**Product**
A low, battery-driven warehouse robot. It drives under a loaded rack, lifts it, carries it to a picking station and can turn it.

**Who needs it**
Warehouse operators and their integrators, who order from a catalogue and run mixed fleets. Pickers lose their time walking, so the racks should come to them.

**Given interfaces**
- Racks: 1,050 mm square, on four corner legs, with 850 mm clear between the legs on every side and the underside 280 mm above the floor. Bottoms aren't flat, so half the weight may rest on each end of the lifting surface.
- Codes: on the floor, and under each rack's centre.
- Charging dock: two sprung contacts 48 mm apart, 92 mm above the floor, pressing with 60 N together.
- Floor: dry indoor concrete, uneven by up to 8 mm under a wheel, with 5 mm steps.

**Targets**
- Payload 600 kg with the rack; its centre up to 1.0 m above the floor and 50 mm fore or aft of the middle.
- Lift 60 mm within 2.5 s, rack feet at least 25 mm clear, held with the power off.
- Turn the rack a quarter turn against the robot within 2.5 s. Turn the robot on the spot under a standing rack.
- Travel at 1.6 m/s; stop within 1.4 m when a person is detected ahead.
- Run 8 h on a charge; recharge in 2 h.
- Robot mass at most 200 kg.
- A dead robot can be pushed away, laden or empty, and its battery changed from outside.
- Safety to ISO 3691-4.

**Volume and maker**
- 200 robots a year.
- The maker cuts, bends, welds and machines metal, and assembles. Suppliers offer casting, forging, moulding, forming, extrusion, printing, gear cutting, grinding, coating, electronics and standard parts.

# The design

**Fitting under the rack**

1. **Envelope.** The lowered robot is 252 mm high, which leaves 28 mm under the rack. Raised to 312 mm, it holds the rack's feet 32 mm clear. It is 682 mm wide and 940 mm long. Its bumper corners sweep a radius of 510 mm; the inner corners of the rack's legs lie at 425 × √2 = 601 mm.

2. **Driven wheels at mid-length, four castors.** Driven wheels near one end would leave the middle free. But with the axle 300 mm off the middle, the far corners sweep about 775 mm and hit the legs.

**Keeping grip on an uneven floor**

3. **Rockers, no springs.** Six wheels fixed to the chassis would leave the driven pair hanging over an 8 mm hollow. Springs strong enough for the laden grip, 1.3 kN a wheel, push 2.6 kN down, but the empty robot weighs only 160 × 9.81 = 1.6 kN and would rise off its castors. So each driven wheel shares a balance beam with a rear castor, and its load follows the payload. The beam swings 2.3° each way, which lets the wheel follow a floor 10 mm above or below the castors' line.

4. **Pivot 170 mm behind the axle.** Further forward gives more grip, but lifts the front castors sooner. Payload and chassis have their common centre about 0.85 m up and the pivot is at 0.09 m, so the front castors lift at 9.81 × 0.17 / 0.76 = 2.2 m/s². With the load 50 mm aft this falls to 1.7. The robot starts forward at 1.05 and, in reverse, brakes at 1.3. About a third of the laden weight stays on the driven wheels.

5. **Wheel drive.** A 750 W servo motor gives 2.39 Nm; through 16:1 that is 38 Nm, about 36 after losses. Two 180 mm wheels then push with 2 × 36 / 0.09 = 800 N, or 1.05 m/s² for 760 kg. At 3,000 rpm the wheels could run at 1.77 m/s, so 1.6 is available. The reducer sits inside the wheel with its own bearings, rated for 8 kN.

**Lifting 600 kg in a flat body**

6. **A crank, not screws.** Four ball screws need a synchronising drive and hold the rack by a brake alone. Trapezoidal screws hold, but at about a third efficiency the 190 W of lifting work needs some 570 W. A 30 mm crank rocks a cross shaft, two tie links bring a second shaft along, and four levers push the lift frame up. Both ends of the stroke are dead centres, so a raised rack puts no torque on the motor.

7. **Lift torque.** Payload and 48 kg of moving parts weigh 6.4 kN. At the 60 mm levers that is 380 Nm. The work of 6,400 × 0.06 = 380 J over half a crank turn peaks at about 190 Nm, or 225 with friction; the 200:1 reducer is rated for 300. Half of the 380 Nm goes to each side of the 31.5 mm hexagon shaft: about 32 MPa in torsion. At 90°/s the stroke takes 2 s.

8. **Guidance.** Two 25 mm rods in 80 mm bushes keep the frame upright and take the turntable's reaction.

**Turning the rack while reading its code**

9. **A slewing ring with an open middle.** A centre bearing would block the view of the rack's code. A crossed-roller ring leaves the view open for a camera looking up; a second one under it reads the floor. A 26-tooth pinion drives its 156 teeth. The rack's inertia is about 600 × 2 × 1.05² / 12 = 110 kg m²; 300 Nm brings it to 60°/s in 0.4 s, so a quarter turn takes 1.9 s. The reducer then gives 300 / 6 = 50 Nm of its rated 60.

10. **Top plate.** It is 12 mm aluminium, 872 × 618 mm, with 8 mm recesses for its six M10 screws. Half the rack, 2.95 kN, bears 161 mm outside the ring below: 475 Nm, or 32 MPa averaged over the width. The same plate in steel would weigh 44 kg instead of 15, and take a 176 kg robot over the limit. Nothing on the plate needs wiring, so there is no slip ring.

**Power, stopping and rescue**

11. **Battery.** 48 V × 32 Ah = 1,536 Wh; at 180 W that lasts 8.5 h. It is a drawer behind a rear hatch.

12. **Stopping.** Braking from 1.6 m/s at 1.5 m/s² takes 0.85 m, leaving 0.34 s of travel for detection and reaction. With the load 50 mm forward that would need a tread friction of 0.7, and 0.6 is counted on. So the controller caps the laden robot's braking at 1.5 × 0.6 / 0.7 = 1.3 m/s² and its speed at 1.5 m/s, which stops it in 1.5² / (2 × 1.3) + 0.34 × 1.5 = 1.4 m. A safety controller watches the front laser scanner, both stop buttons and both bumpers, and reads speed from separate encoders.

13. **Dead robot.** A rear switch opens both wheel brakes from the battery's auxiliary output, which stays live with the robot off. A battery that has failed altogether would leave them shut, so an inlet beside the switch takes 24 V from outside; its break contact parts the battery's output while a plug is in.

**Making it at 200 a year**

- Chassis, rockers and lift frame: laser-cut steel plate, located and welded. Castings would need patterns for few pieces. Bearing seats and pivot bores are finished after welding, because welding moves them.
- Levers and links: laser-cut steel, reamed or broached. Pins: case-hardened and ground, running dry in PTFE bushes.
- Shells, panel, shroud and guard: vacuum-formed ABS, routed. This asks for draft and an even wall.
- Pockets, charge block and display shelf: printed PA12, since 200 a year of each don't pay for a mould.
- Sills and shell feet: moulded ABS. Treads: polyurethane moulded on aluminium rims, then turned true.
- Bought: motors, reducers, slewing ring, castors, bearings, bushes, battery, drives, sensors and hollow bumper profile.

**Cables**

- A bridge carries leads over the linkage and a duct carries them between the spines. Loops serve the rockers and the lift frame.
- Each shell's leads end in one connector, except the depth camera's own lead at the front. Loops let the shells be lifted and unplugged.

**Assembly and service**

1. Weld, machine and coat the frames. Fit front castors, sills and bumpers.
2. Lower in the complete drive units, and slide their pivot pins in from outside.
3. Fit guide towers, lift gearmotor and crank. Lower both cross shafts onto dowels; add ties and rod.
4. Fit cameras, cable bridge and servo drives.
5. Lower the lift frame into its guides, tighten the rear rod where its bush puts it, and slide in the four lug pins.
6. Fit tray, guard and shells, then adapter ring, shroud and top plate.
7. Slide in the battery, then fit charge contacts and hatch. Service reverses this last step with the lift down.

**Check against the brief**

- Rack fit: met; 28 mm above, 84 mm each side, and 91 mm to the legs when turning.
- Payload 600 kg: missed by the front castors over a hollow, otherwise to be tested. Braking at 1.3 m/s² on a level floor with the load 50 mm forward, their wheels trailing 34 mm behind the swivels, puts (2.6 + 1.5 + 0.6) / 2 = 2.4 kN on each, against 2.45; over a hollow, one carries it all.
- Load on both plate ends: to be tested. Half a rack on the rear end only would tilt the robot onto its stops. Their load, and the stress at the screw recesses, which leave 4 mm of plate, must be worked out first.
- Lift: met; 60 mm in 2 s of the 2.5 allowed, feet 32 mm clear where 25 are asked, held at dead centre.
- Quarter turn: met at 1.9 s against 2.5, using the drive's full rated 300 Nm.
- Speed 1.6 m/s: met by the drive, but missed laden on the grip counted on: stopping with the load 50 mm forward holds it to 1.5. This stays open until treads are found that grip 0.7, or the buyer has answered whether 1.5 is enough.
- Stop within 1.4 m: to be tested. Braking at 1.5 m/s² needs tread friction of about 0.6 with the load centred, and 0.7 with it 50 mm forward; 1.6 / 2.6 = 0.6 is counted on. Capped at 1.5 m/s and 1.3 m/s², the laden robot stops in 0.87 + 0.51 = 1.4 m on that grip. If less is measured with the load 50 mm forward, both caps are set lower.
- Floor: 8 mm unevenness is met by the driven wheels, with 9 mm or more wherever the castors point, but missed by the laden front castors: over a hollow one hangs, and the other carries up to 3.2 kN at rest and 4.7 in braking, against 2.45. Steps of 5 mm are missed from rest: the front castors ask about 1.6 kN, all that the treads can grip. They must be taken rolling, if need be after backing off under the rear scanner's watch, and the buyer must be asked whether that will do: with the load 50 mm forward the treads grip 1.3 kN against 3.2 on the front castors, and wheels that climb from rest would be 130 mm or more, too tall for the front. The front castors need 600 kg ratings; whether their larger wheels fit the towers and the height under the tray must still be checked.
- Run time 8 h: to be tested; at 180 W it takes 94 % of the charge.
- Recharge in 2 h: to be tested; 32 Ah at 30 A takes 1.1 h before the current tapers.
- Dock: met; contacts at 92 mm height and 48 mm pitch. Their 60 N puts 30 × 90 / 216 = 13 MPa into the steel bar behind them.
- Codes: to be tested; the cameras must focus at 81 mm on the floor and at 118 to 150 mm on the rack.
- Mass: met by estimate, 160 to 176 kg; to be weighed.
- Pushing a dead robot: to be tested. If the battery has failed altogether, outside 24 V at the inlet beside the release switch opens the brakes.
- Battery change from outside: met. With the hatch and charge bar off, the drawer, 308 mm wide and with its top at 161 mm, passes between the hatch's ledges, 313 mm apart, through an opening that reaches up to 165.
- ISO 3691-4: missed at the turning rack, otherwise to be tested. Nothing scans rearward, so the robot reverses only to dock, at 0.3 m/s. A turning rack's corners, at 0.74 × 1.05 = 0.78 m/s, are unseen there too: a rear scanner must be added that also stops the turntable. Its place must still be found, as only 22 mm are free above the battery.

The model that follows has neither the stronger front castors nor the rear scanner yet. Both hold up its release.

design.py (build123d, millimetres) builds the pieces and their assembly, and ends with product, the parts list, where each made piece names the folder of its shop programs. Its other words: bodies: what moves as one, the first standing still; joins: how the copies of a body hold; joints: a tree, each at 0 in the pose drawn; stops: copies that meet at the end of a range; loops: pins that close a linkage; couples: gears, screws, belts and cables; rolls: how it runs on the floor; cables: drawn only; order: each copy with the way it comes from, and how far; show: about six seconds of the product at work; along: threaded on before the wire is fixed; carries: the load of its use; yearly: how many are made in a year; spec: the ratings, loads, sizes and flows of such a product; drives: what moves each axis; tools: tool points with their payload. Part 1 of 5:

FILE: design.py
"""Under-ride warehouse robot for 600 kg: two drive wheels, each on a rocker with a rear castor, a crank lift and a turning plate."""

import functools
from math import acos, asin, atan2, cos, degrees, hypot, pi, radians, sin, sqrt, tan

from build123d import *


# Outline of the body; the front looks toward -y
HALF_WIDTH, HALF_LENGTH, END_R, CORNER_R = 327, 462, 850, 75
CLEARANCE, SHELL_Z, DRAFT = 24, 54, 3.5
FRONT_DECK, REAR_DECK = 177, 186
SHELL_WALL, PANEL_WALL, SHROUD_WALL, GLUE = 2.9, 2.6, 2.3, 0.1  # walls after forming and the bond line
LEAN, PANEL_FACE = tan(radians(DRAFT)), SHELL_WALL + GLUE
PANEL_BACK = PANEL_FACE + PANEL_WALL
# Shell profiles, as (inset from the outline, height, edge radius)
FRONT_PROFILE = [(0, SHELL_Z, 0), (95 * LEAN, SHELL_Z + 95, 6), (24, 156, -8), (52, FRONT_DECK, 8)]
REAR_PROFILE = [(0, SHELL_Z, 0), (90 * LEAN, SHELL_Z + 90, 4), (8, 149, -4), (9.5, 180, 5), (16, REAR_DECK, 5)]
NOSE_Z, NOSE_HALF, NOSE_INSET = (130, FRONT_DECK), (177, 112), (7.5, 10.5)  # the lidar's platform, at its foot and its top
NOTCH_Z, NOTCH_HALF, NOTCH_SLANT, NOTCH_DEPTH = 134, 140, 40, 4  # the front wall's upper edge dips under that platform; its ends rise at this angle
ARCH_PROFILE = [(338, 106), (322, 111), (290, 122), (262, 125)]  # (x, radius about the axle)
ARCH_BORE, SEAM = 98, 2
HAUNCH_Z, HAUNCH_X, HAUNCH_Y = (146, FRONT_DECK), (320, 286), (186, 126)  # the raised facet ahead of each arch, at its foot and its top
PANEL_HALF, PANEL_TOP, PANEL_LAP = 278, 117, 10
LENS_TOP, LENS_X, LENS_Y, LENS_SLANT, LENS_DEPTH, LENS_PLAY = 74, 212, 268, 18, 6, 0.4
SILL_Y, SILL_TOP, SILL_STEP, SILL_X, SILL_PLAY = 179, 71, 59, 341, 0.8
BUMPER_RIBS, BUMPER_DEPTH, BUMPER_H, BUMPER_END = 3, 8, 30, SILL_Y + 0.5
BUMPER_WALL = 1.5  # the ribs are hollow
ROUTED_R = 3.5  # corners of routed openings

# Lift shroud and top plate
SHROUD_CORNERS = [(246, 110), (218, 186), (72, 328)]
SHROUD_Z, SHROUD_GAP = 166, 6
PLATE_W, PLATE_L, PLATE_END_R, PLATE_CORNER_R, PLATE_T, PLATE_TOP = 618, 872, 700, 92, 12, 252
PLATE_PCD, PLATE_RECESS, PLATE_RECESS_DEPTH, PLATE_SEAM = 424, 22, 8, 0.5  # the seam round its edge is a vee of this depth, and twice as wide
BIG_WINDOW, SMALL_WINDOW, SMALL_WINDOW_Y, WINDOW_R = (190, 156), (116, 80), -330, 8
SCREEN, SCREEN_Y = (112, 74), SMALL_WINDOW_Y + 4  # set back a little, for an eye that is ahead of the robot
DISPLAY, DISPLAY_Y, DISPLAY_BOX, DISPLAY_BOX_Y = (136, 102, 6), -319, (100, 32, 5), -288  # the bezel, and the box under it
DISPLAY_SHELF, DISPLAY_SHELF_T, GUSSET_T = (128, 48, 15), 3, 4  # carries the display beyond the shroud's nose

# Front panel and deck
BUTTON_X, BUTTON_Z, BUTTON_PITCH, BUTTON_D, BUTTON_POCKET = -150, 83, 27, 16, (90, 36, 7)
STOP_X, STOP_Z, STOP_HOLE, STOP_POCKET, STOP_COLLAR = 155, 81, 22.5, (78, 38, 18), (48, 35, 6)
INSERT_Z, INSERT_SIZE, INSERT_EYES = 74, (82, 19), [(-26, 6), (-15, 5), (5, 7), (16, 8)]  # eyes as (x, diameter)
INSERT_SCALLOP = (38, 7)  # at both ends of its window, as (x, radius)
PORT_X, PORT_Z, PORT_D = 251, 94, 18
LIDAR_Y, LIDAR_HOLE, LIDAR_TOP = -416, 54, 218
REAR_STOP_X, REAR_STOP_Z, REAR_POCKET = -234, 112, (52, 46, 18)  # the brake release lies opposite the rear stop button
INLET_AT, INLET_D, INLET_L = (20, 15), 8, 20  # for outside 24 V, in a corner of the brake release's pocket
CHARGE_SIZE, CHARGE_Z, CHARGE_DEPTH, CHARGE_PLAY = (96, 52), 92, 23, 2  # the charge block stands free in a window of the hatch
HATCH_HALF, HATCH_TOP, HATCH_GAP, HATCH_BOLT = 174, 165, 1.5, (11, 17)  # the battery's way through the rear shell
LEDGE, LEDGE_X, LEDGE_Z = (36, 54, 4), 175, 112  # the hatch is screwed to a ledge at each side

# Drive wheels
WHEEL_D, WHEEL_X, WHEEL_W, TREAD_R = 180, 291, 44, 2
AXLE_Z = WHEEL_D / 2
COVER_BOSS, COVER_PCD, COVER_T, COVER_RECESS, COVER_FLOOR = 138, 146, 5, 6.5, 1.8
COVER_D = WHEEL_D - 8  # stays off the floor when the tread is loaded and worn
RIM_D, HUB_D, HUB_L, RIM_WEB, RIM_RECESS, RIM_EYE, WHEEL_PCD = 164, 124, 30, 8, 120, 40, 96
WHEEL_RATIO, LIFT_RATIO, TURN_RATIO = 16, 200, 50  # planetary reducers
MOTOR_80, MOTOR_60 = (80, 135, 70, 90, 19, 6), (60, 125, 50, 70, 14, 5)  # frame, length, pilot, bolt circle, shaft, screw
ENCODER, ENCODER_PCD, ENCODER_EAR_T, ENCODER_PLUG, STUB = (38, 26), 48, 2, (135, 26), (8, 16)  # on each wheel motor's second shaft end; its plug as (angle, radius)

# Rockers: each is a balance beam between a drive wheel and a rear castor; the pivots lie far enough aft to keep the front castors down, and leave a third of the weight on the drive wheels
ROCKER_X, ROCKER_T, REDUCER_PCD, PIVOT_Y, PIVOT_Z = 260, 20, 112, 170, AXLE_Z
ROCKER_MID = ROCKER_X + ROCKER_T / 2
ROCKER_SWING, ROCKER_PAD, PAD_Y = 2.3, (20, 20, 4), -108  # the wheel follows a floor 10 mm above or below the castors' line
HOOP_WAY, HOOP_T, HOOP_LEG, HOOP_BACK, HOOP_FOOT, HOOP_BOLT = (26, 50), 20, 10, 14, (74, 12), 30  # the stop over the rocker's nose
STRINGER_X, CHEEK_X, CHEEK_T, CHEEK_Y, CHEEK_TOP, FORK_EYE, CROSS_RIB_Y = 232, 286, 12, 128, 100, 25, 46  # the fork that holds the pivot
PIVOT_D, PIVOT_SPIGOT, PIVOT_BUSH, PIVOT_END_PLAY, BOSS_D, BOSS_SEAT = 25, 20, (25, 28, 16.5, 35), 0.5, 45, 40  # a bush is (bore, outside, length, flange)
SEAT_T = 12  # the castor's seat
BUSH_FLANGE_T, BUSH_PRESS, RUN_PLAY = 1.5, 0.03, 0.04  # steel-backed PTFE bushes to ISO 3547 run dry, on f7 pins

# Chassis
BASE_T, RIM_T, RIB_T, SPINE_X, SPINE_TOP, WHEEL_BAY = 8, 3, 8, 40, 70, (250, 84)
FLOOR, RIM_H, RIM_Z = CLEARANCE + BASE_T, 30, CLEARANCE - 0.5  # the rim stays clear of the shells
CASTOR_D, CASTOR_TRAIL, CASTOR_TYRE, CASTOR_GAP, FRONT_CASTOR = 65, 34, 25, 16, (110, -352)
REAR_CASTOR, CASTOR_H, CASTOR_PLATE, CASTOR_BOLTS, CASTOR_WELL = (228, 326), 90, (100, 85, 4), (40, 30), 158
TOWER_T, TOWER_BEND, TOWER_HALF, TOWER_FORE, TOWER_AFT, TOWER_TAPS = 8, 12, 78, 40, 78, [(x, y) for x in (-62, 62) for y in (-24, 52)]
TOWER_TOP, FRONT_WALL_Y, REAR_WALL_Y = CASTOR_H + TOWER_T, FRONT_CASTOR[1] + TOWER_AFT, REAR_CASTOR[1] - TOWER_AFT
BLOCK_L, BLOCK_T, BLOCK_BOLT, BLOCK_TAP, BLOCK_LIP, SHAFT_Z = 66, 20, 23, 20, 46, 88  # screwed from below, so that the seats stay short of the rear bulkhead
SPOT, DOWEL, DOWEL_PITCH, DOWEL_PRESS, DOWEL_PLAY = 0.5, (6, 16), 18, 0.02, 0.02  # seats are milled this deep after welding
SEAT_Z, TAB, TAB_YS, SLOT_PLAY = FLOOR - SPOT, (30, 6), (-200, 100), 0.3  # the spines stand in slots of the base plate
BEARING_BORE, BEARING_D, BEARING_W, SEAT_PLAY, JOURNAL = 25, 52, 15, 0.02, 25.01  # 6205, in an H7 seat and on a k6 journal
BEARING_FLOAT = 0.4  # each outer ring slides this far to its block's lip, which takes up the shaft's length between the dowels

# Lift
STROKE, ARM, SWING, CRANK, ROD, LINK = 60, 60, 30, 30, 130, 105
LUG_Y, LEVER_X, LEVER_T, DRIVE_X, DRIVE_T, LINK_T, ROD_T = 125, 68, 12, 12, 25, 10, 15
ROD_SLOPE, BELL_ANGLE, HUB_R, EYE_R = 15, 100, 30, 18
HEX_BAR, SHAFT_AF, SHAFT_D, SHAFT_HALF, HEX_HALF, HEX_PLAY, DIMPLE = 32, 31.5, 30, 100, 82, 0.1, (6.5, 1.5)  # drawn hexagon bar with ground flats and round ends
PIN_D, PIN_HEAD, PIN_HEAD_T, PIN_TAIL, PIN_PRESS, CLIP_GROOVE = 20, 26, 2.5, 3.3, 0.06, (19, 1.3)  # an H7/v6 fit in the levers, and a DIN 471 groove
LINK_BUSH, ROD_BUSH, BUSH_END_PLAY, LUG_X, LUG_GAP = (20, 23, 11.5, 30), (20, 23, 16.5, 30), 0.3, 69.5, 14
LUG_SHIM = (28, 20.1, 2)  # DIN 988; the pack is chosen to suit each welded fork, from none at 40 mm to 3 at 37
CRANK_WASHER, CRANK_RECESS, CRANK_SHOULDER = (33, 6), (34, 4), 40  # an end screw draws the crank against the shaft's shoulder
LIFT_FLANGE, LIFT_PILOT, LIFT_PCD, LIFT_REDUCER_L = 112, 80, 130, 115
SPLINE_MODULE, SPLINE_PLAY, CRANK_SPLINE, PINION_SPLINE = 1.25, 0.04, (28, 21), (20, 14)  # DIN 5480, as (size, teeth)
FRAME_Z, FRAME_T, FRAME_CORNERS, FRAME_BORE = 187, 10, [(205, 130), (115, 254)], 220
GUIDE, GUIDE_D, GUIDE_L, GUIDE_SPIGOT, GUIDE_WASHER_T = (182, 105), 25, 150, 16, 8
GUIDE_SEAT, GUIDE_FLOAT, GUIDE_PLAY = (28, 1), 1, 0.1  # both rods' seats are spot-faced after welding; the rear rod's hole is wider
GUIDE_COLUMN, GUIDE_FOOT, GUIDE_FOOT_T, GUIDE_FOOT_PCD, GUIDE_PILOT = 48, 76, 12, 63, (36, 5)
GUIDE_BUSH, BUFFER_D, BUFFER_BORE, BUFFER_T = (33, 80), 44, 27, 6
GUIDE_TOP, FRAME_TOP = FRAME_Z - BUFFER_T, FRAME_Z + FRAME_T
PILLAR, PILLAR_H, SHROUD_BORE = (160, 172), 30, 458
SHROUD_TOP = FRAME_TOP + PILLAR_H + SHROUD_WALL
POST, POST_D, POST_L, GUARD_INSET, GUARD_LEDGE, GUARD_Z = (222, 70), 12, 189.5, 4.8, 18, 170
GUARD_PLAY, GUARD_HEAD = 3, (9, 1.5)  # the guard's room round the adapter ring, and the flat heads of its screws under the lowered shroud
GUARD_TOP = FLOOR + POST_L + SHROUD_WALL

# Turntable
MODULE, RING_TEETH, PINION_TEETH, BACKLASH, PINION_ANGLE = 2.5, 156, 26, 0.2, 247
RING_BORE, RACE_D, RACE_H, RACE_STEP, INNER_PCD, OUTER_PCD = 284, 335, 25, 3, 308, 362
PINION_W, PINION_RECESS, PINION_Z = 23, (30, 7), 198.5
REGISTER, REGISTER_PLAY, ADAPTER_SPIGOT = 1.5, 0.06, 2  # the slewing ring is centred in the lift plate, and the adapter in the ring
ADAPTER_D, ADAPTER_BORE, PLATE_DOWEL, DOWEL_SLOT = 450, 326, (8, 20), (10, 8.1)  # one dowel places the plate; the other, in a slot, only clocks it
TURN_PILOT, TURN_PCD, TURN_DROP, TURN_REACH = 50, 70, 111, 65  # the right-angle reducer
RACE_COVER, RACE_COVER_PCD, RACE_COVER_T, SIGHT, WINDOW_T = 270, 248, 3, 66, 2  # the cover in the slewing ring and both cameras' windows
RACE_Z = FRAME_TOP - REGISTER
ADAPTER_Z = RACE_Z + RACE_STEP + RACE_H
ADAPTER_T = PLATE_TOP - PLATE_T - ADAPTER_Z

# Electrics
BATTERY, BATTERY_Z, BATTERY_PLAY, RUNNER_X = (274, 180, 106), 55, 2, 100  # 48 V, 32 Ah; it slides out over the rim
BATTERY_Y, EAR_T, EAR_H, EAR_Z = REAR_WALL_Y + BATTERY_PLAY + BATTERY[1] / 2, 3, 20, 108
SHELF_Z, SHELF_T, SHELF_FROM, UPRIGHT = 134, 8, 88, (30, 12)  # the servo drives' shelves, on the rear bulkhead and an upright
UPRIGHT_X, UPRIGHT_Y = BATTERY[0] / 2 + BATTERY_PLAY + UPRIGHT[1] / 2, BATTERY_Y + BATTERY[1] / 2 - EAR_T
BAR_T, BAR_STEP, BAR_EDGES, BAR_BOLT_ZS = 6, EAR_T + BATTERY_PLAY, (58, 94), (66, 86)  # takes the docking force from the charge block to both uprights
CHARGE_EAR, CHARGE_BOLT, STUD_COVER_T = (124, 24, 4), 55, 2
SOCKET, SOCKET_X, SOCKET_BOLT, SOCKET_MOUTH = (48, 30, 24), -113, 19, (28, 14, 16)  # the battery plugs itself in here
SHELL_PLUGS, SHELL_PLUG = [(205, -338, FRONT_DECK), (105, 372, REAR_DECK)], (44, 22, 14)  # one connector under each deck
SHEET_T, TRAY_HALF, BOARD, BOARD_HOLES, BOARD_X, BOARD_Y, BOARD_LIFT = 2, 195, (104, 90), (46, 39), 110, -334, 8
BOARD_PLUGS = {"computer": (-31, 39), "safety": (-8, 39), "rear shell": (15, 39), "supply": (46, 16), "speaker": (-46, 24), "zero": (-46, 10),
               "lift up": (-46, -5), "lift down": (-46, -20), "front shell": (0, -39)}
LIGHT_BOARD, LIGHT_HOLES, LIGHT_ANGLE, LIGHT_OUT, PCB_T = (60, 16), 24, 55, 56, 1.6
CAMERA_Z, CAMERA_PLATE, CAMERA_PLATE_T, CAMERA_BOLT = 120, (104, 44), 3, 25
LIDAR_BODY, LIDAR_BOLT, LIDAR_SEAT, LIDAR_FOOT_Y = 56, 20, 134, -368
FOOT, FOOT_BOSS, FOOT_Y, FOOT_XS, FOOT_PLAY = (30, 20, 46), -16.5, 222, (75, 192), 1  # the shells' bonded feet
FOOT_DRAFT = 3  # of their flanks, along which the mould's halves shut on each other
FOOT_INSERT, FOOT_INSERT_HEAD = (6, 8), (8, 1)  # as (diameter, length); the head lies flush with the sole and bears on the base plate
SILL_WALL, SILL_SCREW_Y, SILL_SCREW_Z, RIM_END = 2.5, (116, 164), 43, 100
# Units on the base plate, as (x, y, length, width, height)
CONTACTOR, FUSES, SPEAKER = (-175, 205, 50, 45, 65), (-175, 142, 70, 45, 38), (-168, 86, 48, 48, 25)
SAFETY, CONVERTER = (172, -100, 66, 70, 70), (255, -320, 64, 70, 32)
SPEED_INPUTS = [(-6, 24), (-22, 24)]  # the safety controller's sockets for the right and the left encoder
BRIDGE, BRIDGE_Y, BRIDGE_Z, BRIDGE_T, BRIDGE_POST, TIES = (224, 50), 173, 170, 3, (26, 207), (-100, 0, 100)  # carries the cables across the linkage
LANE_POST, LANE_CLIP, LOOP_CLIP, CLIP_REACH, CLIP_T, LOOP_PILLAR_H = (127, -50), 21, 15, 20, 1.6, 45  # two cable clips
GROMMET_T, GROMMET_LIP, BUNDLE, DUCT, DUCT_Y, DUCT_Z = 1.5, 3, 9.2, (8, 26, 200), -112, 51
CAMERA_TAP, COVER_TAP, SHELF_TAP, ROD_TAP, POST_TAP = 12, 8, 14, 26, 14  # depths of blind threads
TAP_PITCH = {3: 0.5, 4: 0.7, 5: 0.8, 6: 1, 8: 1.25, 10: 1.5}
CLEAR = {3: 3.4, 4: 4.5, 5: 5.5, 6: 6.6, 8: 9, 10: 11}
SINK, LEAD_IN = {6: 13.5, 8: 18, 10: 22.5}, 0.5
EDGE_BREAK = 0.4  # on the cut edges of the top plate and the base plate, which are too large to tumble
UP = (Align.CENTER, Align.CENTER, Align.MIN)
DOWN = (Align.CENTER, Align.CENTER, Align.MAX)


def polar(radius, angle, centre=(0, 0)):
    return (centre[0] + radius * cos(radians(angle)), centre[1] + radius * sin(radians(angle)))


def ring_of(count, pcd, start=0, centre=(0, 0)):
    return [polar(pcd / 2, start + k * 360 / count, centre) for k in range(count)]


def corners(x, y):
    return [(sx * x, sy * y) for sx in (-1, 1) for sy in (-1, 1)]


# The linkage as (y, z), with the lift down: the crank stands at its dead centre, in line with the rod
ARM_ANGLE, DRIVE_ANGLE = 180 + SWING, 90 + ROD_SLOPE + SWING
CHORD = ARM * cos(radians(SWING))
SHAFTS = [(y + (ARM + CHORD) / 2, SHAFT_Z) for y in (-LUG_Y, LUG_Y)]
ARM_PINS = [polar(ARM, ARM_ANGLE, s) for s in SHAFTS]
TIE_PINS = [polar(ARM, ARM_ANGLE - BELL_ANGLE, s) for s in SHAFTS]
LINK_ANGLE = 90 + degrees(asin((ARM - CHORD) / 2 / LINK))
LUG_PINS = [polar(LINK, LINK_ANGLE, p) for p in ARM_PINS]
DRIVE_PIN = polar(ARM, DRIVE_ANGLE, SHAFTS[0])
CRANK_PIN = polar(-ROD, ROD_SLOPE, DRIVE_PIN)
CRANK_AT = polar(CRANK, ROD_SLOPE, CRANK_PIN)
LIFT_SWITCHES = [(ARM_PINS[1][0], ARM_PINS[1][1] + rise) for rise in (0, STROKE - 4)]
PINION_AT = polar(MODULE * (RING_TEETH + PINION_TEETH) / 2, PINION_ANGLE)
GUIDES = [(-GUIDE[0], -GUIDE[1]), GUIDE]
CASTORS = [(s * x, y) for x, y in (FRONT_CASTOR, REAR_CASTOR) for s in (-1, 1)]
TRAILS = [way * CASTOR_TRAIL for way in (-1, 1, -1, -1)]
CORNER_AT = (HALF_WIDTH - CORNER_R, sqrt((END_R - CORNER_R) ** 2 - (HALF_WIDTH - CORNER_R) ** 2) + HALF_LENGTH - END_R)


# Skin


def shifted(points, by):
    """An open chain of points, moved to its left by a wall's thickness, with mitred corners."""
    ways = [(Vector(b) - Vector(a)).normalized() for a, b in zip(points, points[1:])]
    lefts = [Vector(-w.Y, w.X) for w in ways]
    moved = [Vector(p) + (a + b) * (by / (1 + a.dot(b))) for p, a, b in zip(points[1:-1], lefts, lefts[1:])]
    return [(p.X, p.Y) for p in moved]


def plan(inset, z, half_w=HALF_WIDTH, half_l=HALF_LENGTH, end_r=END_R, corner_r=CORNER_R):
    """The outline from above: straight sides, arched ends and round corners."""
    with BuildSketch(Plane.XY.offset(z)) as s:
        Rectangle(2 * (half_w - inset), 3 * half_l)
        for end in (-1, 1):
            with Locations((0, end * (end_r - half_l))):
                Circle(end_r - inset, mode=Mode.INTERSECT)
        fillet(s.vertices(), corner_r - inset)
    return s.sketch.face()


def facets(inset, z, radius=4):
    """The lift shroud's twelve-sided outline."""
    (x, y), (tip_x, tip_y) = SHROUD_CORNERS[0], SHROUD_CORNERS[-1]
    right = shifted([(x, -y), *SHROUD_CORNERS, (-tip_x, tip_y)], inset)
    half = right + [(-a, b) for a, b in reversed(right)]
    with BuildSketch(Plane.XY.offset(z)) as s:
        Polygon(*half, *[(-a, -b) for a, b in half], align=None)
        fillet(s.vertices(), radius)
    return s.sketch.face()


def at_height(part, z):
    return [e for e in part.edges() if abs(e.bounding_box().min.Z - z) < 0.01 and abs(e.bounding_box().max.Z - z) < 0.01]


@functools.cache
def wall_body(depth):
    """All that lies deeper than depth behind the shell's leaning wall."""
    with BuildPart() as p:
        loft([plan(depth + (z - SHELL_Z) * LEAN, z) for z in (SHELL_Z - 20, SHELL_Z + 90)], ruled=True)
    return p.part


def on_wall(x, z, depth=0, end=-1):
    """The plane that touches the end wall at x and z, with its normal outward and its x level."""
    radius = END_R - (z - SHELL_Z) * LEAN - depth
    turn = asin(x / radius)
    origin = (radius * sin(turn), end * (radius * cos(turn) + HALF_LENGTH - END_R), z)
    return Plane(origin, x_dir=(-end * cos(turn), sin(turn), 0), z_dir=(sin(turn), end * cos(turn), LEAN))


def hull(profile, depth, bottom):
    """The body without arches, depth under its skin."""
    deck = profile[-1][1]
    chain = [((bottom - SHELL_Z) * LEAN, bottom), *[row[:2] for row in profile[1:]], (200, deck)]
    rows = shifted(chain, -depth)
    with BuildPart() as p:
        loft([plan(chain[0][0] + depth, bottom), *[plan(inset, z) for inset, z in rows]], ruled=True)
        for (_, z), (_, _, radius) in zip(rows, profile[1:]):
            fillet(at_height(p.part, z), abs(radius - depth))
    return p.part


def nose(depth):
    """The platform that carries the deck forward to the lidar."""
    flank = hypot(1, (NOSE_HALF[0] - NOSE_HALF[1]) / (NOSE_Z[1] - NOSE_Z[0]))
    sections = []
    for share in (0, 1 - depth / (NOSE_Z[1] - NOSE_Z[0])):
        z, half, inset = (a + (b - a) * share for a, b in (NOSE_Z, NOSE_HALF, NOSE_INSET))
        half -= depth * flank
        with BuildSketch(Plane.XY.offset(z)) as s:
            Polygon((-half + 12, -470), (half - 12, -470), (half + 60, -340), (-half - 60, -340), align=None)
            with Locations((0, END_R - HALF_LENGTH)):
                Circle(END_R - inset - depth, mode=Mode.INTERSECT)
            fillet(s.vertices().sort_by(Axis.Y)[:2], 14 - depth)
        sections.append(s.sketch.face())
    with BuildPart() as p:
        loft(sections, ruled=True)
        fillet(at_height(p.part, FRONT_DECK - depth), 5 - depth)
    return p.part


def notch(depth):
    """The shallow recess with slanted ends in which the platform's face runs down the front wall. Its edges are bevelled"""
    chain = [(deep + (NOTCH_Z + rise - SHELL_Z) * LEAN, NOTCH_Z + rise) for deep, rise in ((-20, -20), (-10, -10), (NOTCH_DEPTH, NOTCH_DEPTH), (NOTCH_DEPTH, 40), (NOTCH_DEPTH, 50))]
    with BuildPart() as p:
        with Locations((0, -HALF_LENGTH, NOTCH_Z - 8)):
            Box(2 * HALF_WIDTH, 80, 40, align=UP)
        loft([plan(inset, z) for inset, z in shifted(chain, -depth)], ruled=True, mode=Mode.SUBTRACT)
        for side in (-1, 1):
            end = on_wall(side * NOTCH_HALF, NOTCH_Z)
            into_wall = end.x_dir * side * sin(radians(NOTCH_SLANT)) - end.y_dir * cos(radians(NOTCH_SLANT)) - end.z_dir
            split(bisect_by=Plane(end.origin, z_dir=into_wall).offset(depth), keep=Keep.BOTTOM)
    return p.part


def haunch(depth):
    """The facet that leads from each wheel arch down to the front shoulder."""
    rise, sections = HAUNCH_Z[1] - HAUNCH_Z[0], []
    for share in (0, 1 - depth / rise):
        halves = [a + (b - a) * share - depth * hypot(1, (a - b) / rise) for a, b in (HAUNCH_X, HAUNCH_Y)]
        with BuildSketch(Plane.XY.offset(HAUNCH_Z[0] + share * rise)) as s:
            RectangleRounded(2 * halves[0], 2 * halves[1], 10 - depth)
        sections.append(s.sketch.face())
    with BuildPart() as p:
        loft(sections, ruled=True)
        fillet(at_height(p.part, FRONT_DECK - depth), 5 - depth)
    return p.part


def arch(depth, bottom):
    """The hump over both wheels; the deck's opening takes its middle away."""
    (face_x, lip_r), (_, top_r) = ARCH_PROFILE[0], ARCH_PROFILE[-1]
    (next_x, next_r), sections = ARCH_PROFILE[1], []
    beyond = [(face_x + k * (face_x - next_x), lip_r + k * (lip_r - next_r)) for k in (1, 0.5)]
    for x, radius in shifted([*beyond, *ARCH_PROFILE[1:], (0, top_r)], depth):
        with BuildSketch(Plane.YZ) as s:
            with BuildLine():
                side = (radius * cos(radians(DRAFT)), AXLE_Z + radius * sin(radians(DRAFT)))
                foot = (side[0] + (side[1] - bottom) * LEAN, bottom)
                ThreePointArc(side, (0, AXLE_Z + radius), (-side[0], side[1]))
                Polyline(side, foot, (-foot[0], bottom), (-side[0], side[1]))
            make_face()
        sections.append((x, s.sketch.face()))
    with BuildPart() as p:
        loft([Pos(-x, 0, 0) * f for x, f in sections] + [Pos(x, 0, 0) * f for x, f in reversed(sections)], ruled=True)
        for side in (-1, 1):
            split(bisect_by=Plane((side * (face_x - depth), 0, SILL_TOP), z_dir=(side, 0, LEAN / 2)), keep=Keep.BOTTOM)
        lips = p.faces().filter_by(lambda f: abs(f.normal_at().X) > 0.99)
        fillet([e for e in lips.edges() if e.center().Z > bottom + 1], 5 - depth)
    return p.part


@functools.cache
def skin(end, depth=0, bottom=SHELL_Z):
    """The front (-1) or rear (1) shell as a full body, depth under its outer face."""
    with BuildPart() as p:
        add(hull(FRONT_PROFILE if end < 0 else REAR_PROFILE, depth, bottom))
        if end < 0:
            add(notch(depth), mode=Mode.SUBTRACT)
            add(nose(depth))
            add(haunch(depth))
        add(arch(depth, bottom))
    return p.part


def wheel_opening():
    """What is routed out of the shells' sides for a wheel and its sills."""
    with BuildSketch(Plane.YZ) as s:
        with Locations((0, AXLE_Z)):
            Circle(ARCH_BORE)
        RectangleRounded(2 * (SILL_Y + SILL_PLAY), SILL_TOP + SILL_PLAY, ROUTED_R, align=(Align.CENTER, Align.MIN))
    return s.sketch.face()


def lens_side(end, play=0):
    """A corner lens from the side: the front ones end in a slant."""
    slant, low, top = LENS_SLANT * (end < 0), 2 * SHELL_Z - LENS_TOP, LENS_TOP - play
    near = LENS_Y + play + slant / 3
    with BuildSketch(Plane.YZ) as s:
        Polygon((end * (near - 2 * slant), low), (end * 500, low), (end * 500, top), (end * near, top), align=None)
        fillet(s.vertices(), ROUTED_R)
    return s.sketch.face()


def lens_ends(play=0):
    """Both corner lenses from the end."""
    with BuildSketch(Plane.XZ) as s:
        with Locations(*[(side * (LENS_X + 70 + play), LENS_TOP - 25 - play) for side in (-1, 1)]):
            RectangleRounded(140, 50, ROUTED_R)
    return s.sketch


def window(x, z, size, grow=0):
    with BuildSketch(Plane.XZ) as s:
        with Locations((x, z)):
            RectangleRounded(size[0] + 2 * grow, size[1] + 2 * grow, 6 + grow)
    return s.sketch.face()


def button_window(grow=0):
    """The buttons' pocket, with its lower inner corner cut off."""
    with BuildSketch(Plane.XZ) as s:
        with Locations((BUTTON_X, BUTTON_Z)):
            Rectangle(BUTTON_POCKET[0] + 2 * grow, BUTTON_POCKET[1] + 2 * grow)
        chamfer(s.vertices().group_by(Axis.X)[-1].sort_by(Axis.Y)[0], 15 + 0.6 * grow)
        fillet(s.vertices(), 7 + grow)
    return s.sketch.face()


def panel_opening():
    with BuildSketch(Plane.XZ) as s:
        with Locations((0, PANEL_TOP - 50)):
            RectangleRounded(2 * PANEL_HALF, 100, 10)
        with Locations((0, LENS_TOP - 30)):
            Rectangle(2 * HALF_WIDTH + 20, 60)
    return s.sketch.face()


def hatch_opening(gap=0):
    with BuildSketch(Plane.XZ) as s:
        with Locations((0, HATCH_TOP - gap)):
            RectangleRounded(2 * (HATCH_HALF - gap), HATCH_TOP, 10 - gap, align=(Align.CENTER, Align.MAX))
    return s.sketch.face()


def charge_window():
    return window(0, CHARGE_Z, CHARGE_SIZE, CHARGE_PLAY)


def rear_windows():
    """For the stop button and the brake release."""
    return [window(x, REAR_STOP_Z, REAR_POCKET) for x in (REAR_STOP_X, -REAR_STOP_X)]


def shell(end):
    with BuildPart() as p:
        add(skin(end))
        add(skin(end, SHELL_WALL, SHELL_Z - 5), mode=Mode.SUBTRACT)
        split(bisect_by=Plane((0, end * SEAM, 0), z_dir=(0, end, 0)))
        extrude(facets(-SHROUD_GAP, SHROUD_Z - 8, 8), 80, dir=(0, 0, 1), mode=Mode.SUBTRACT)
        extrude(wheel_opening(), 400, both=True, mode=Mode.SUBTRACT)
        for side in (-1, 1):
            extrude(Pos(side * (LENS_X + 40), 0, 0) * lens_side(end), 100, dir=(side, 0, 0), mode=Mode.SUBTRACT)
        extrude(Pos(0, end * CORNER_AT[1], 0) * (panel_opening() if end < 0 else lens_ends()), 150, dir=(0, end, 0), mode=Mode.SUBTRACT)
        if end < 0:
            with Locations((0, LIDAR_Y, FRONT_DECK)):
                Cylinder(LIDAR_HOLE / 2, 20, mode=Mode.SUBTRACT)
        else:
            for opening in (hatch_opening(), *rear_windows()):
                extrude(Pos(0, CORNER_AT[1], 0) * opening, 150, dir=(0, 1, 0), mode=Mode.SUBTRACT)
    return p.part


def make_front_shell():
    return shell(-1)


def make_rear_shell():
    return shell(1)


LEDGES = [on_wall(side * LEDGE_X, LEDGE_Z, SHELL_WALL + GLUE + LEDGE[0] ** 2 / 8 / END_R, 1).location * Rot(0, 0, 90 + 90 * side) for side in (-1, 1)]
LEDGE_TAPS = [(-HATCH_BOLT[0], way * HATCH_BOLT[1]) for way in (-1, 1)]
HATCH_SCREWS = [at * Pos(x, y, SHELL_WALL + GLUE + 0.2) for at in LEDGES for x, y in LEDGE_TAPS]


def make_battery_hatch():
    """Lies flush in the rear shell, clear of the charge block"""
    with BuildPart() as p:
        add(skin(1))
        add(skin(1, SHELL_WALL, SHELL_Z - 5), mode=Mode.SUBTRACT)
        extrude(Pos(0, CORNER_AT[1], 0) * hatch_opening(HATCH_GAP), 150, dir=(0, 1, 0), mode=Mode.INTERSECT)
        split(bisect_by=Plane.XY.offset(SHELL_Z + HATCH_GAP))
        extrude(charge_window(), 500, dir=(0, 1, 0), mode=Mode.SUBTRACT)
        with Locations(HATCH_SCREWS):
            Cylinder(CLEAR[4] / 2, 10, mode=Mode.SUBTRACT)
    return p.part


def make_hatch_ledge():
    with BuildPart() as p:
        with BuildSketch():
            RectangleRounded(*LEDGE[:2], 3)
            with Locations(LEDGE_TAPS):
                Circle(2, mode=Mode.SUBTRACT)
        extrude(amount=LEDGE[2])
    return p.part


def insert_window():
    x, radius = INSERT_SCALLOP
    with BuildSketch(Plane.XZ) as s:
        with Locations((0, INSERT_Z)):
            RectangleRounded(*INSERT_SIZE, ROUTED_R)
            with Locations((-x, 0), (x, 0)):
                Circle(radius)
        fillet(s.vertices().filter_by(lambda v: abs(hypot(abs(v.X) - x, v.Y - INSERT_Z) - radius) < 0.01 and abs(v.Y - INSERT_Z) > 1), 1)
    return s.sketch.face()


def panel_windows():
    return [button_window(), insert_window(), window(STOP_X, STOP_Z, STOP_POCKET)]


def panel_outline():
    with BuildSketch(Plane.XZ) as s:
        with Locations((0, SHELL_Z + 0.3)):
            Rectangle(2 * (PANEL_HALF + PANEL_LAP), PANEL_TOP + PANEL_LAP - SHELL_Z - 0.3, align=(Align.CENTER, Align.MIN))
    return s.sketch.face()


def make_front_panel():
    with BuildPart() as p:
        extrude(panel_outline(), 500, dir=(0, -1, 0))
        add(wall_body(PANEL_FACE), mode=Mode.INTERSECT)
        add(wall_body(PANEL_BACK), mode=Mode.SUBTRACT)
        for opening in panel_windows():
            extrude(opening, 500, dir=(0, -1, 0), mode=Mode.SUBTRACT)
        with Locations([(side * (LENS_X + 50), -HALF_LENGTH, LENS_TOP) for side in (-1, 1)]):
            Box(100, 200, 30, align=DOWN, mode=Mode.SUBTRACT)
        with Locations(*[on_wall(side * PORT_X, PORT_Z, PANEL_BACK) for side in (-1, 1)]):
            Cylinder(PORT_D / 2, 20, mode=Mode.SUBTRACT)
    return p.part


def pod(outline, x, z, depth, holes, d, back=PANEL_BACK):
    """A pocket that is bonded behind the panel or a shell, with a flat floor for its switches."""
    floor = on_wall(x, z, depth)
    with BuildPart() as p:
        extrude(outline(7), 500, dir=(0, -1, 0))
        split(bisect_by=on_wall(x, z, back + 4))
        add(extrude(outline(2.5), 500, dir=(0, -1, 0), mode=Mode.PRIVATE).split(floor.offset(-3)))
        add(wall_body(back + GLUE), mode=Mode.INTERSECT)
        add(extrude(outline(0), 500, dir=(0, -1, 0), mode=Mode.PRIVATE).split(floor), mode=Mode.SUBTRACT)
        with BuildSketch(floor):
            with Locations([(u, 0) for u in holes]):
                Circle(d / 2)
        extrude(amount=5, both=True, mode=Mode.SUBTRACT)
    return p.part


BUTTON_SPOTS = [k * BUTTON_PITCH for k in (-1, 0, 1)]
POD_DEPTH = BUTTON_POCKET[2] + 1.5


def make_button_pod():
    return pod(button_window, BUTTON_X, BUTTON_Z, POD_DEPTH, BUTTON_SPOTS, BUTTON_D + 0.4)


def make_stop_pocket():
    return pod(lambda grow: window(STOP_X, STOP_Z, STOP_POCKET, grow), STOP_X, STOP_Z, STOP_POCKET[2], [0], STOP_HOLE)


def make_rear_pocket():
    """Keeps the rear stop button behind the bumper"""
    return pod(lambda grow: window(-REAR_STOP_X, REAR_STOP_Z, REAR_POCKET, grow), -REAR_STOP_X, REAR_STOP_Z, REAR_POCKET[2], [0], STOP_HOLE, SHELL_WALL)


def make_release_pocket():
    """The same for the brake release and its inlet"""
    with BuildPart() as p:
        add(mirror(make_rear_pocket(), Plane.YZ, mode=Mode.PRIVATE))
        with Locations(on_wall(REAR_STOP_X, REAR_STOP_Z, REAR_POCKET[2]).location * Pos(*INLET_AT, 0)):
            Cylinder(INLET_D / 2 + 0.2, 10, mode=Mode.SUBTRACT)
    return p.part


INSERT_BACK, INSERT_SCREW = PANEL_BACK + 9, 48  # the depth camera's seat
CAMERA_NOSE, NOSE_PLAY = (68, 14, 8.6), 0.3  # its lenses stand 2 mm behind the insert's face, and see 90 degrees


def make_camera_insert():
    seat = on_wall(0, INSERT_Z, INSERT_BACK)
    with BuildPart() as p:
        extrude(window(0, INSERT_Z, (INSERT_SIZE[0] + 14, INSERT_SIZE[1]), 5), 500, dir=(0, -1, 0))
        add(wall_body(PANEL_BACK + GLUE), mode=Mode.INTERSECT)
        add(extrude(window(0, INSERT_Z, INSERT_SIZE, -0.6), 500, dir=(0, -1, 0), mode=Mode.PRIVATE) & wall_body(PANEL_FACE + 1))
        split(bisect_by=seat)
        with BuildSketch(seat):
            RectangleRounded(CAMERA_NOSE[0] + 2 * NOSE_PLAY, CAMERA_NOSE[1] + 2 * NOSE_PLAY, 4 + NOSE_PLAY)
        extrude(amount=CAMERA_NOSE[2] + NOSE_PLAY, mode=Mode.SUBTRACT)
        with BuildSketch(seat):
            for x, d in INSERT_EYES:
                with Locations((x, 1)):
                    Circle(d / 2)
        extrude(amount=20, mode=Mode.SUBTRACT)
        with BuildSketch(seat):
            with Locations((-INSERT_SCREW, 0), (INSERT_SCREW, 0)):
                Circle(1.15)
        extrude(amount=9, mode=Mode.SUBTRACT)
    return p.part


CHARGE_PADS, CHARGE_WALL, CHARGE_PAD, PAD_SUNK = (-24, 24), 8, (32, 30, 3), 1.5  # pockets keep the pads from turning
CHARGE_CELL, CHARGE_LEAD = (40, 44), (6, 13)  # a room for each stud, and the slot for its lead as (width, depth)
CHARGE_SCREWS = [(side * CHARGE_BOLT, 0) for side in (-1, 1)]


def make_charge_block():
    """Stands on z = 0; each stud and its lug lie in a cell of their own, which the stud cover closes"""
    pads = [(x, 0) for x in CHARGE_PADS]
    with BuildPart() as p:
        with BuildSketch():
            RectangleRounded(*CHARGE_SIZE, 6)
        extrude(amount=CHARGE_DEPTH)
        with BuildSketch():
            RectangleRounded(*CHARGE_EAR[:2], 4)
            with Locations(CHARGE_SCREWS):
                Circle(CLEAR[4] / 2, mode=Mode.SUBTRACT)
        extrude(amount=CHARGE_EAR[2])
        with BuildSketch():
            with Locations(pads):
                RectangleRounded(*CHARGE_CELL, 3)
        extrude(amount=CHARGE_DEPTH - CHARGE_WALL, mode=Mode.SUBTRACT)
        with Locations([(x, CHARGE_SIZE[1] / 2) for x in CHARGE_PADS]):
            Box(CHARGE_LEAD[0], CHARGE_SIZE[1] / 2, CHARGE_LEAD[1], align=UP, mode=Mode.SUBTRACT)
        with BuildSketch(Plane.XY.offset(CHARGE_DEPTH)):
            with Locations(pads):
                RectangleRounded(CHARGE_PAD[0] + 0.6, CHARGE_PAD[1] + 0.6, 3.3)
        extrude(amount=-PAD_SUNK, mode=Mode.SUBTRACT)
        with Locations([(x, 0, CHARGE_DEPTH) for x in CHARGE_PADS]):
            Hole(CLEAR[5] / 2)
    return p.part


def make_stud_cover():
    """Insulates both studs from the charge bar and the battery"""
    with BuildPart() as p:
        with BuildSketch():
            RectangleRounded(CHARGE_EAR[0], CHARGE_SIZE[1], 4)
            with Locations(CHARGE_SCREWS):
                Circle(CLEAR[4] / 2, mode=Mode.SUBTRACT)
        extrude(amount=STUD_COVER_T)
    return p.part


BAR_SCREWS = [(side * UPRIGHT_X, z - CHARGE_Z) for side in (-1, 1) for z in BAR_BOLT_ZS]


def make_charge_bar():
    """Spans the uprights behind the battery, with the charge block's middle at its origin"""
    half, seat, top, (low, high) = UPRIGHT_X + UPRIGHT[1] / 2, CHARGE_EAR[0] / 2, CHARGE_SIZE[1] / 2, (z - CHARGE_Z for z in BAR_EDGES)
    right = [(half, low), (half, high), (seat + top - high, high), (seat, top)]
    with BuildPart() as p:
        with BuildSketch() as s:
            Polygon(*right, *[(-x, y) for x, y in reversed(right)], align=None)
            fillet(s.vertices(), 3)
            for size, spots in ((CLEAR[6], BAR_SCREWS), (4, CHARGE_SCREWS)):
                with Locations(spots):
                    Circle(size / 2, mode=Mode.SUBTRACT)
        extrude(amount=BAR_T)
    return p.part


def light_plane(side, end):
    """The lit face of the LED board behind a corner lens."""
    x, y = polar(LIGHT_OUT, LIGHT_ANGLE, CORNER_AT)
    out = Vector(side * cos(radians(LIGHT_ANGLE)), end * sin(radians(LIGHT_ANGLE)), 0)
    return Plane((side * x, end * y, (SHELL_Z + LENS_TOP) / 2 + 0.5), x_dir=Vector(0, 0, 1).cross(out), z_dir=out)


def lens(side, end):
    """A corner lens that stands 1 proud of the wall, with a bonding flange and two bosses for its LED board."""
    corner = Solid.make_box(200, 250, 60, Plane((side * 250 - 100, end * 365 - 125, SHELL_Z + 0.3)))
    with BuildPart() as p:
        add(wall_body(-1) & corner)
        extrude(lens_side(end, LENS_PLAY), 400, dir=(side, 0, 0), mode=Mode.INTERSECT)
        extrude(Pos(0, 0, 0.15) * lens_ends(LENS_PLAY).faces().sort_by(Axis.X)[side > 0], 500, dir=(0, end, 0), mode=Mode.INTERSECT)
        with Locations((side * (PANEL_HALF + PANEL_LAP + 33), end * (LENS_Y + 90), LENS_TOP + 2)):
            flange = Box(60, 156, 10, mode=Mode.PRIVATE)
        add(flange & wall_body(PANEL_FACE))
        add(wall_body(LENS_DEPTH), mode=Mode.SUBTRACT)
        with BuildSketch(light_plane(side, end)):
            with Locations((-LIGHT_HOLES, 0), (LIGHT_HOLES, 0)):
                Circle(3.5)
        extrude(amount=11)
        with BuildSketch(light_plane(side, end)):
            with Locations((-LIGHT_HOLES, 0), (LIGHT_HOLES, 0)):
                Circle(1.15)
        extrude(amount=9.5, mode=Mode.SUBTRACT)
    return p.part


def make_front_right_lens():
    return lens(-1, -1)


def make_front_left_lens():
    return lens(1, -1)


def make_rear_right_lens():
    return lens(-1, 1)


def make_rear_left_lens():
    return lens(1, 1)


def insert_hole():
    with BuildPart() as p:
        with BuildSketch():
            with Locations((0, FOOT_BOSS)):
                Circle(3.02)
        extrude(amount=12, taper=0.55)
        with BuildSketch():
            with Locations((0, FOOT_BOSS)):
                Circle(FOOT_INSERT_HEAD[0] / 2 + 0.1)
        extrude(amount=FOOT_INSERT_HEAD[1], taper=FOOT_DRAFT)
    return p.part


FOOT_FACE = [(-RIM_T - FOOT_PLAY - 0.4, 0), (-RIM_T - FOOT_PLAY, SHELL_Z - FLOOR), *[(-PANEL_FACE - (z + FLOOR - SHELL_Z) * LEAN, z) for z in (SHELL_Z + 5 - FLOOR, FOOT[2])]]


def make_shell_foot():
    """Stands on the base plate inside the rim; its leaning face, toward +y, is bonded to the shell."""
    width, depth, height = FOOT
    back, (top_y, _) = -RIM_T - FOOT_PLAY, FOOT_FACE[-1]
    with BuildPart() as p:
        with BuildSketch(Plane.YZ):
            Polygon((back - depth, 0), *FOOT_FACE, (top_y - 1.8, height), (back - 3.6, 3), (back - depth + 0.1, 3), align=None)
        extrude(amount=width / 2, both=True)
        with BuildSketch():
            Rectangle(width, 4 * depth)
        extrude(amount=height, taper=FOOT_DRAFT, mode=Mode.INTERSECT)
        with BuildSketch():
            with Locations((0, FOOT_BOSS)):
                Circle(6)
                Rectangle(2.4, 10, align=(Align.CENTER, Align.MIN))
        extrude(amount=12, taper=1)
        add(insert_hole(), mode=Mode.SUBTRACT)
    return p.part


def sill_body(end, wall=0):
    """The stepped sill on the +x side, ahead of (-1) or behind (1) the wheel, or the room inside it."""
    with BuildPart() as p:
        with BuildSketch(Plane.YZ.offset(HALF_WIDTH)) as s:
            with Locations((end * (SILL_Y - wall) / 2, (CLEARANCE + SILL_TOP) / 2)):
                Rectangle(SILL_Y - wall, SILL_TOP - CLEARANCE - 2 * wall)
            with Locations((0, AXLE_Z - 3)):
                Circle(ARCH_BORE + 0.5 + wall, mode=Mode.SUBTRACT)
            fillet(s.vertices(), max(ROUTED_R - wall, 1.5))
        extrude(amount=SILL_X - HALF_WIDTH - wall, taper=1)
        with Locations((SILL_X - wall - 1.5, 0, SILL_STEP - wall)):
            Box(5, 400, 30, align=(Align.MIN, Align.CENTER, Align.MIN), mode=Mode.SUBTRACT)
        if wall:
            fillet(p.edges().group_by(Axis.X)[-1] + p.edges().filter_by(lambda e: abs(e.center().X - (SILL_X - wall - 1.5)) < 0.01 and e.center().Z > SILL_STEP - wall + 0.5), 0.7)
    return p.part


def sill(end):
    spots = [(end * y, SILL_SCREW_Z) for y in SILL_SCREW_Y]
    with BuildPart() as p:
        add(sill_body(end))
        add(sill_body(end, SILL_WALL), mode=Mode.SUBTRACT)
        with BuildSketch(Plane.YZ.offset(SILL_X - SILL_WALL)):
            with Locations(spots):
                Circle(3.3)
        extrude(amount=SILL_X - SILL_WALL - HALF_WIDTH, dir=(-1, 0, 0), taper=1)
        with BuildSketch(Plane.YZ.offset(HALF_WIDTH)):
            with Locations(spots):
                Circle(1.2)
        extrude(amount=SILL_X - SILL_WALL - HALF_WIDTH, taper=0.6, mode=Mode.SUBTRACT)
    return p.part


def make_sill_a():
    return sill(-1)


def make_sill_b():
    return sill(1)

def round_the_front(section):
    """A section on the +x side, swept round the front of the body to the other side."""
    with BuildPart() as p:
        reach = Pos(0, section.center().Y - 200, 0) * Box(800, 400, 100, mode=Mode.PRIVATE)
        sweep(section, path=Wire((plan(0, CLEARANCE).outer_wire() & reach).edges()))
    return p.part


def strip_section(x, z, width, height, start=BUMPER_END):
    with BuildSketch(Plane.XZ.offset(start)) as s:
        with Locations((x, z)):
            Rectangle(width, height, align=Align.MIN)
    return s.sketch.face()


SWITCH_STRIP, SWITCH_ROOM = (2, 10), 0.3  # the ribbon switch behind the middle rib


def switch_groove():
    return strip_section(HALF_WIDTH - 1, CLEARANCE + (BUMPER_H - SWITCH_STRIP[1]) / 2 - 0.2, SWITCH_STRIP[0] + 1 + SWITCH_ROOM, SWITCH_STRIP[1] + 0.4)


def make_bumper():
    """A safety edge: the hollow ribs give way, and a lip in the middle one presses the ribbon switch."""
    rib, rib_r = BUMPER_H / BUMPER_RIBS, 4.6
    with BuildSketch(Plane.XZ.offset(BUMPER_END)) as s:
        for wall, mode in ((0, Mode.ADD), (BUMPER_WALL, Mode.SUBTRACT)):
            with Locations((HALF_WIDTH, CLEARANCE + BUMPER_H / 2)):
                Rectangle(BUMPER_DEPTH - 4 - wall, BUMPER_H - 2 * wall, align=(Align.MIN, Align.CENTER), mode=mode)
            with Locations([(HALF_WIDTH + BUMPER_DEPTH - rib_r - (k == 0), CLEARANCE + (k + 0.5) * rib) for k in range(BUMPER_RIBS)]):
                Circle(rib_r - wall, mode=mode)
        with Locations((HALF_WIDTH, CLEARANCE + BUMPER_H / 2)):
            Rectangle(BUMPER_WALL, BUMPER_H, align=(Align.MIN, Align.CENTER))
            Rectangle(BUMPER_DEPTH - 1, BUMPER_WALL, align=(Align.MIN, Align.CENTER))
            Rectangle(10, 2 * BUMPER_H, align=(Align.MAX, Align.CENTER), mode=Mode.SUBTRACT)
    return round_the_front((s.sketch - switch_groove()).face())


def make_ribbon_switch():
    return round_the_front(strip_section(HALF_WIDTH, CLEARANCE + (BUMPER_H - SWITCH_STRIP[1]) / 2, *SWITCH_STRIP))


@functools.cache
def tub(inset, bottom, top, depth=0):
    """A drafted twelve-sided tub, upside down."""
    with BuildPart() as p:
        loft([facets(inset + depth + (z - SHROUD_Z) * tan(radians(3)), z, 8 - depth) for z in (bottom, top - depth)], ruled=True)
        fillet(at_height(p.part, top - depth), (5 if inset else 6) - depth)
    return p.part


def make_lift_shroud():
    with BuildPart() as p:
        add(tub(0, SHROUD_Z, SHROUD_TOP))
        add(tub(0, SHROUD_Z - 5, SHROUD_TOP, SHROUD_WALL), mode=Mode.SUBTRACT)
        with BuildSketch(Plane.XY.offset(SHROUD_TOP)):
            Circle(SHROUD_BORE / 2)
            with Locations(corners(*PILLAR)):
                Circle(CLEAR[5] / 2)
            with Locations((0, DISPLAY_BOX_Y)):
                RectangleRounded(*DISPLAY_BOX[:2], 6)
        extrude(amount=-10, mode=Mode.SUBTRACT)
    return p.part


def make_display_shelf():
    """A bracket with three gussets, bonded to the shroud's nose and level with its top"""
    width, reach, drop = DISPLAY_SHELF
    front, bay = DISPLAY_Y - DISPLAY[1] / 2, (width - 3 * GUSSET_T) / 2
    with BuildPart() as p:
        with BuildSketch(Plane.YZ):
            with Locations((front, SHROUD_TOP)):
                Polygon((0, 0), (0, -DISPLAY_SHELF_T), (reach - 8, -drop), (reach, -drop), (reach, 0), align=None)
        extrude(amount=width / 2, both=True)
        with Locations([(side * (bay + GUSSET_T) / 2, front, SHROUD_TOP - DISPLAY_SHELF_T) for side in (-1, 1)]):
            Box(bay, 2 * (reach - 7), drop, align=DOWN, mode=Mode.SUBTRACT)
        with Locations((0, -GLUE, 0)):
            add(tub(0, SHROUD_Z, SHROUD_TOP), mode=Mode.SUBTRACT)
    return p.part


def guard_opening():
    with BuildSketch() as s:
        add(facets(GUARD_LEDGE, 0, 8))
        Rectangle(2 * (POST[0] - 10), 700, mode=Mode.INTERSECT)
        fillet(s.vertices().filter_by(lambda v: abs(v.X) > POST[0] - 10.1), 8)
        Circle(ADAPTER_D / 2 + GUARD_PLAY)
    return s.sketch.face()


def make_inner_guard():
    """Stands inside the shroud, and closes the gap that the raised shroud leaves"""
    with BuildPart() as p:
        add(tub(GUARD_INSET, GUARD_Z, GUARD_TOP))
        add(tub(GUARD_INSET, SHROUD_Z - 5, GUARD_TOP, SHROUD_WALL), mode=Mode.SUBTRACT)
        extrude(guard_opening(), 300, dir=(0, 0, 1), mode=Mode.SUBTRACT)
        with Locations([(x, y, GUARD_TOP) for x, y in corners(*POST)]):
            Hole(CLEAR[5] / 2, 10)
    return p.part


PLATE_DOWELS, PLATE_DOWEL_DEPTH = ring_of(2, PLATE_PCD), 7.5


def plate_outline(inset, z):
    return plan(inset, z, PLATE_W / 2, PLATE_L / 2, PLATE_END_R, PLATE_CORNER_R)


def plate_blank():
    """The top plate's outline with both windows."""
    with BuildSketch() as s:
        add(plate_outline(0, 0))
        RectangleRounded(*BIG_WINDOW, WINDOW_R, mode=Mode.SUBTRACT)
        with Locations((0, SMALL_WINDOW_Y)):
            RectangleRounded(*SMALL_WINDOW, WINDOW_R, mode=Mode.SUBTRACT)
    return s.sketch.face()


def dowel_slot():
    """Points at the other dowel's hole"""
    with BuildSketch() as s:
        with Locations(PLATE_DOWELS[1]):
            SlotOverall(*DOWEL_SLOT)
    return s.sketch.face()


def make_top_plate():
    with BuildPart() as p:
        extrude(plate_blank(), PLATE_T / 2, dir=(0, 0, 1))
        chamfer(p.faces().sort_by(Axis.Z)[-1].outer_wire().edges(), PLATE_SEAM)
        mirror(about=Plane.XY.offset(PLATE_T / 2))
        with Locations([(x, y, PLATE_T) for x, y in ring_of(6, PLATE_PCD, 30)]):
            CounterBoreHole(CLEAR[10] / 2, PLATE_RECESS / 2, PLATE_RECESS_DEPTH)
        chamfer(at_height(p.part, 0) + at_height(p.part, PLATE_T), EDGE_BREAK)
        with Locations(PLATE_DOWELS[0]):
            add(dowel_hole(PLATE_DOWEL[0], PLATE_DOWEL_DEPTH), mode=Mode.SUBTRACT)
        extrude(dowel_slot(), PLATE_DOWEL_DEPTH, dir=(0, 0, 1), mode=Mode.SUBTRACT)
        chamfer(p.edges(Select.LAST).group_by(Axis.Z)[0], LEAD_IN)
    return p.part


# Chassis


def blind_thread(size, depth):
    """The room of a tapped hole under z = 0, with its core hole four pitches deeper."""
    pitch = TAP_PITCH[size]
    core, floor = (size - pitch) / 2, depth + 4 * pitch
    return turned([(0, 0), (size / 2, 0), (size / 2, -depth), (core, -depth), (core, 0.6 * core - floor), (0, -floor)])


def dowel_hole(size, depth):
    """The room of a blind, reamed hole over z = 0 into which a dowel slides."""
    r = (size + DOWEL_PLAY) / 2
    return turned([(0, 0), (r + LEAD_IN, 0), (r, LEAD_IN), (r, depth), (0, depth + 0.6 * r)])


def mouths(part, *diameters):
    """The edges at both ends of the bores of these sizes."""
    return part.edges().filter_by(GeomType.CIRCLE).filter_by(lambda e: e.is_closed and any(abs(2 * e.radius - d) < 0.1 for d in diameters))


def ears(unit, side=1):
    """The two screw holes of a unit on the base plate."""
    x, y, length = unit[:3]
    return [(side * x + s * (length / 2 + 7), y) for s in (-1, 1)]


FOOT_PLACES = [place for end in (-1, 1) for place in (
    *[Pos(side * HALF_WIDTH, end * FOOT_Y, FLOOR) * Rot(0, 0, -90 * side) for side in (-1, 1)],
    *[Pos(0, end * (HALF_LENGTH - END_R), FLOOR) * Rot(0, 0, 90 - 90 * end + side * degrees(asin(FOOT_XS[end > 0] / END_R))) * Pos(0, END_R - (PANEL_WALL + GLUE) * (end < 0) - 0.1, 0) for side in (-1, 1)])]
FOOT_SCREWS = [tuple((place * Pos(0, FOOT_BOSS, 0)).position)[:2] for place in FOOT_PLACES]
BLOCKS = [(side * SHAFT_HALF, y, side) for y, _ in SHAFTS for side in (-1, 1)]  # bearing blocks as (x of the open face, y, the way of the lip)
BLOCK_SEATS, BLOCK_SEAT = [(x + way * BLOCK_T / 2, y) for x, y, way in BLOCKS], (BLOCK_T + 6, BLOCK_L + 8, 7.5)
BLOCK_SCREWS = [(x, y + s * BLOCK_BOLT) for x, y in BLOCK_SEATS for s in (-1, 1)]
BLOCK_DOWELS = [(x, y + s * DOWEL_PITCH / 2) for x, y in BLOCK_SEATS for s in (-1, 1)]
GUIDE_SCREWS = [spot for g in GUIDES for spot in ring_of(4, GUIDE_FOOT_PCD, 45, g)]
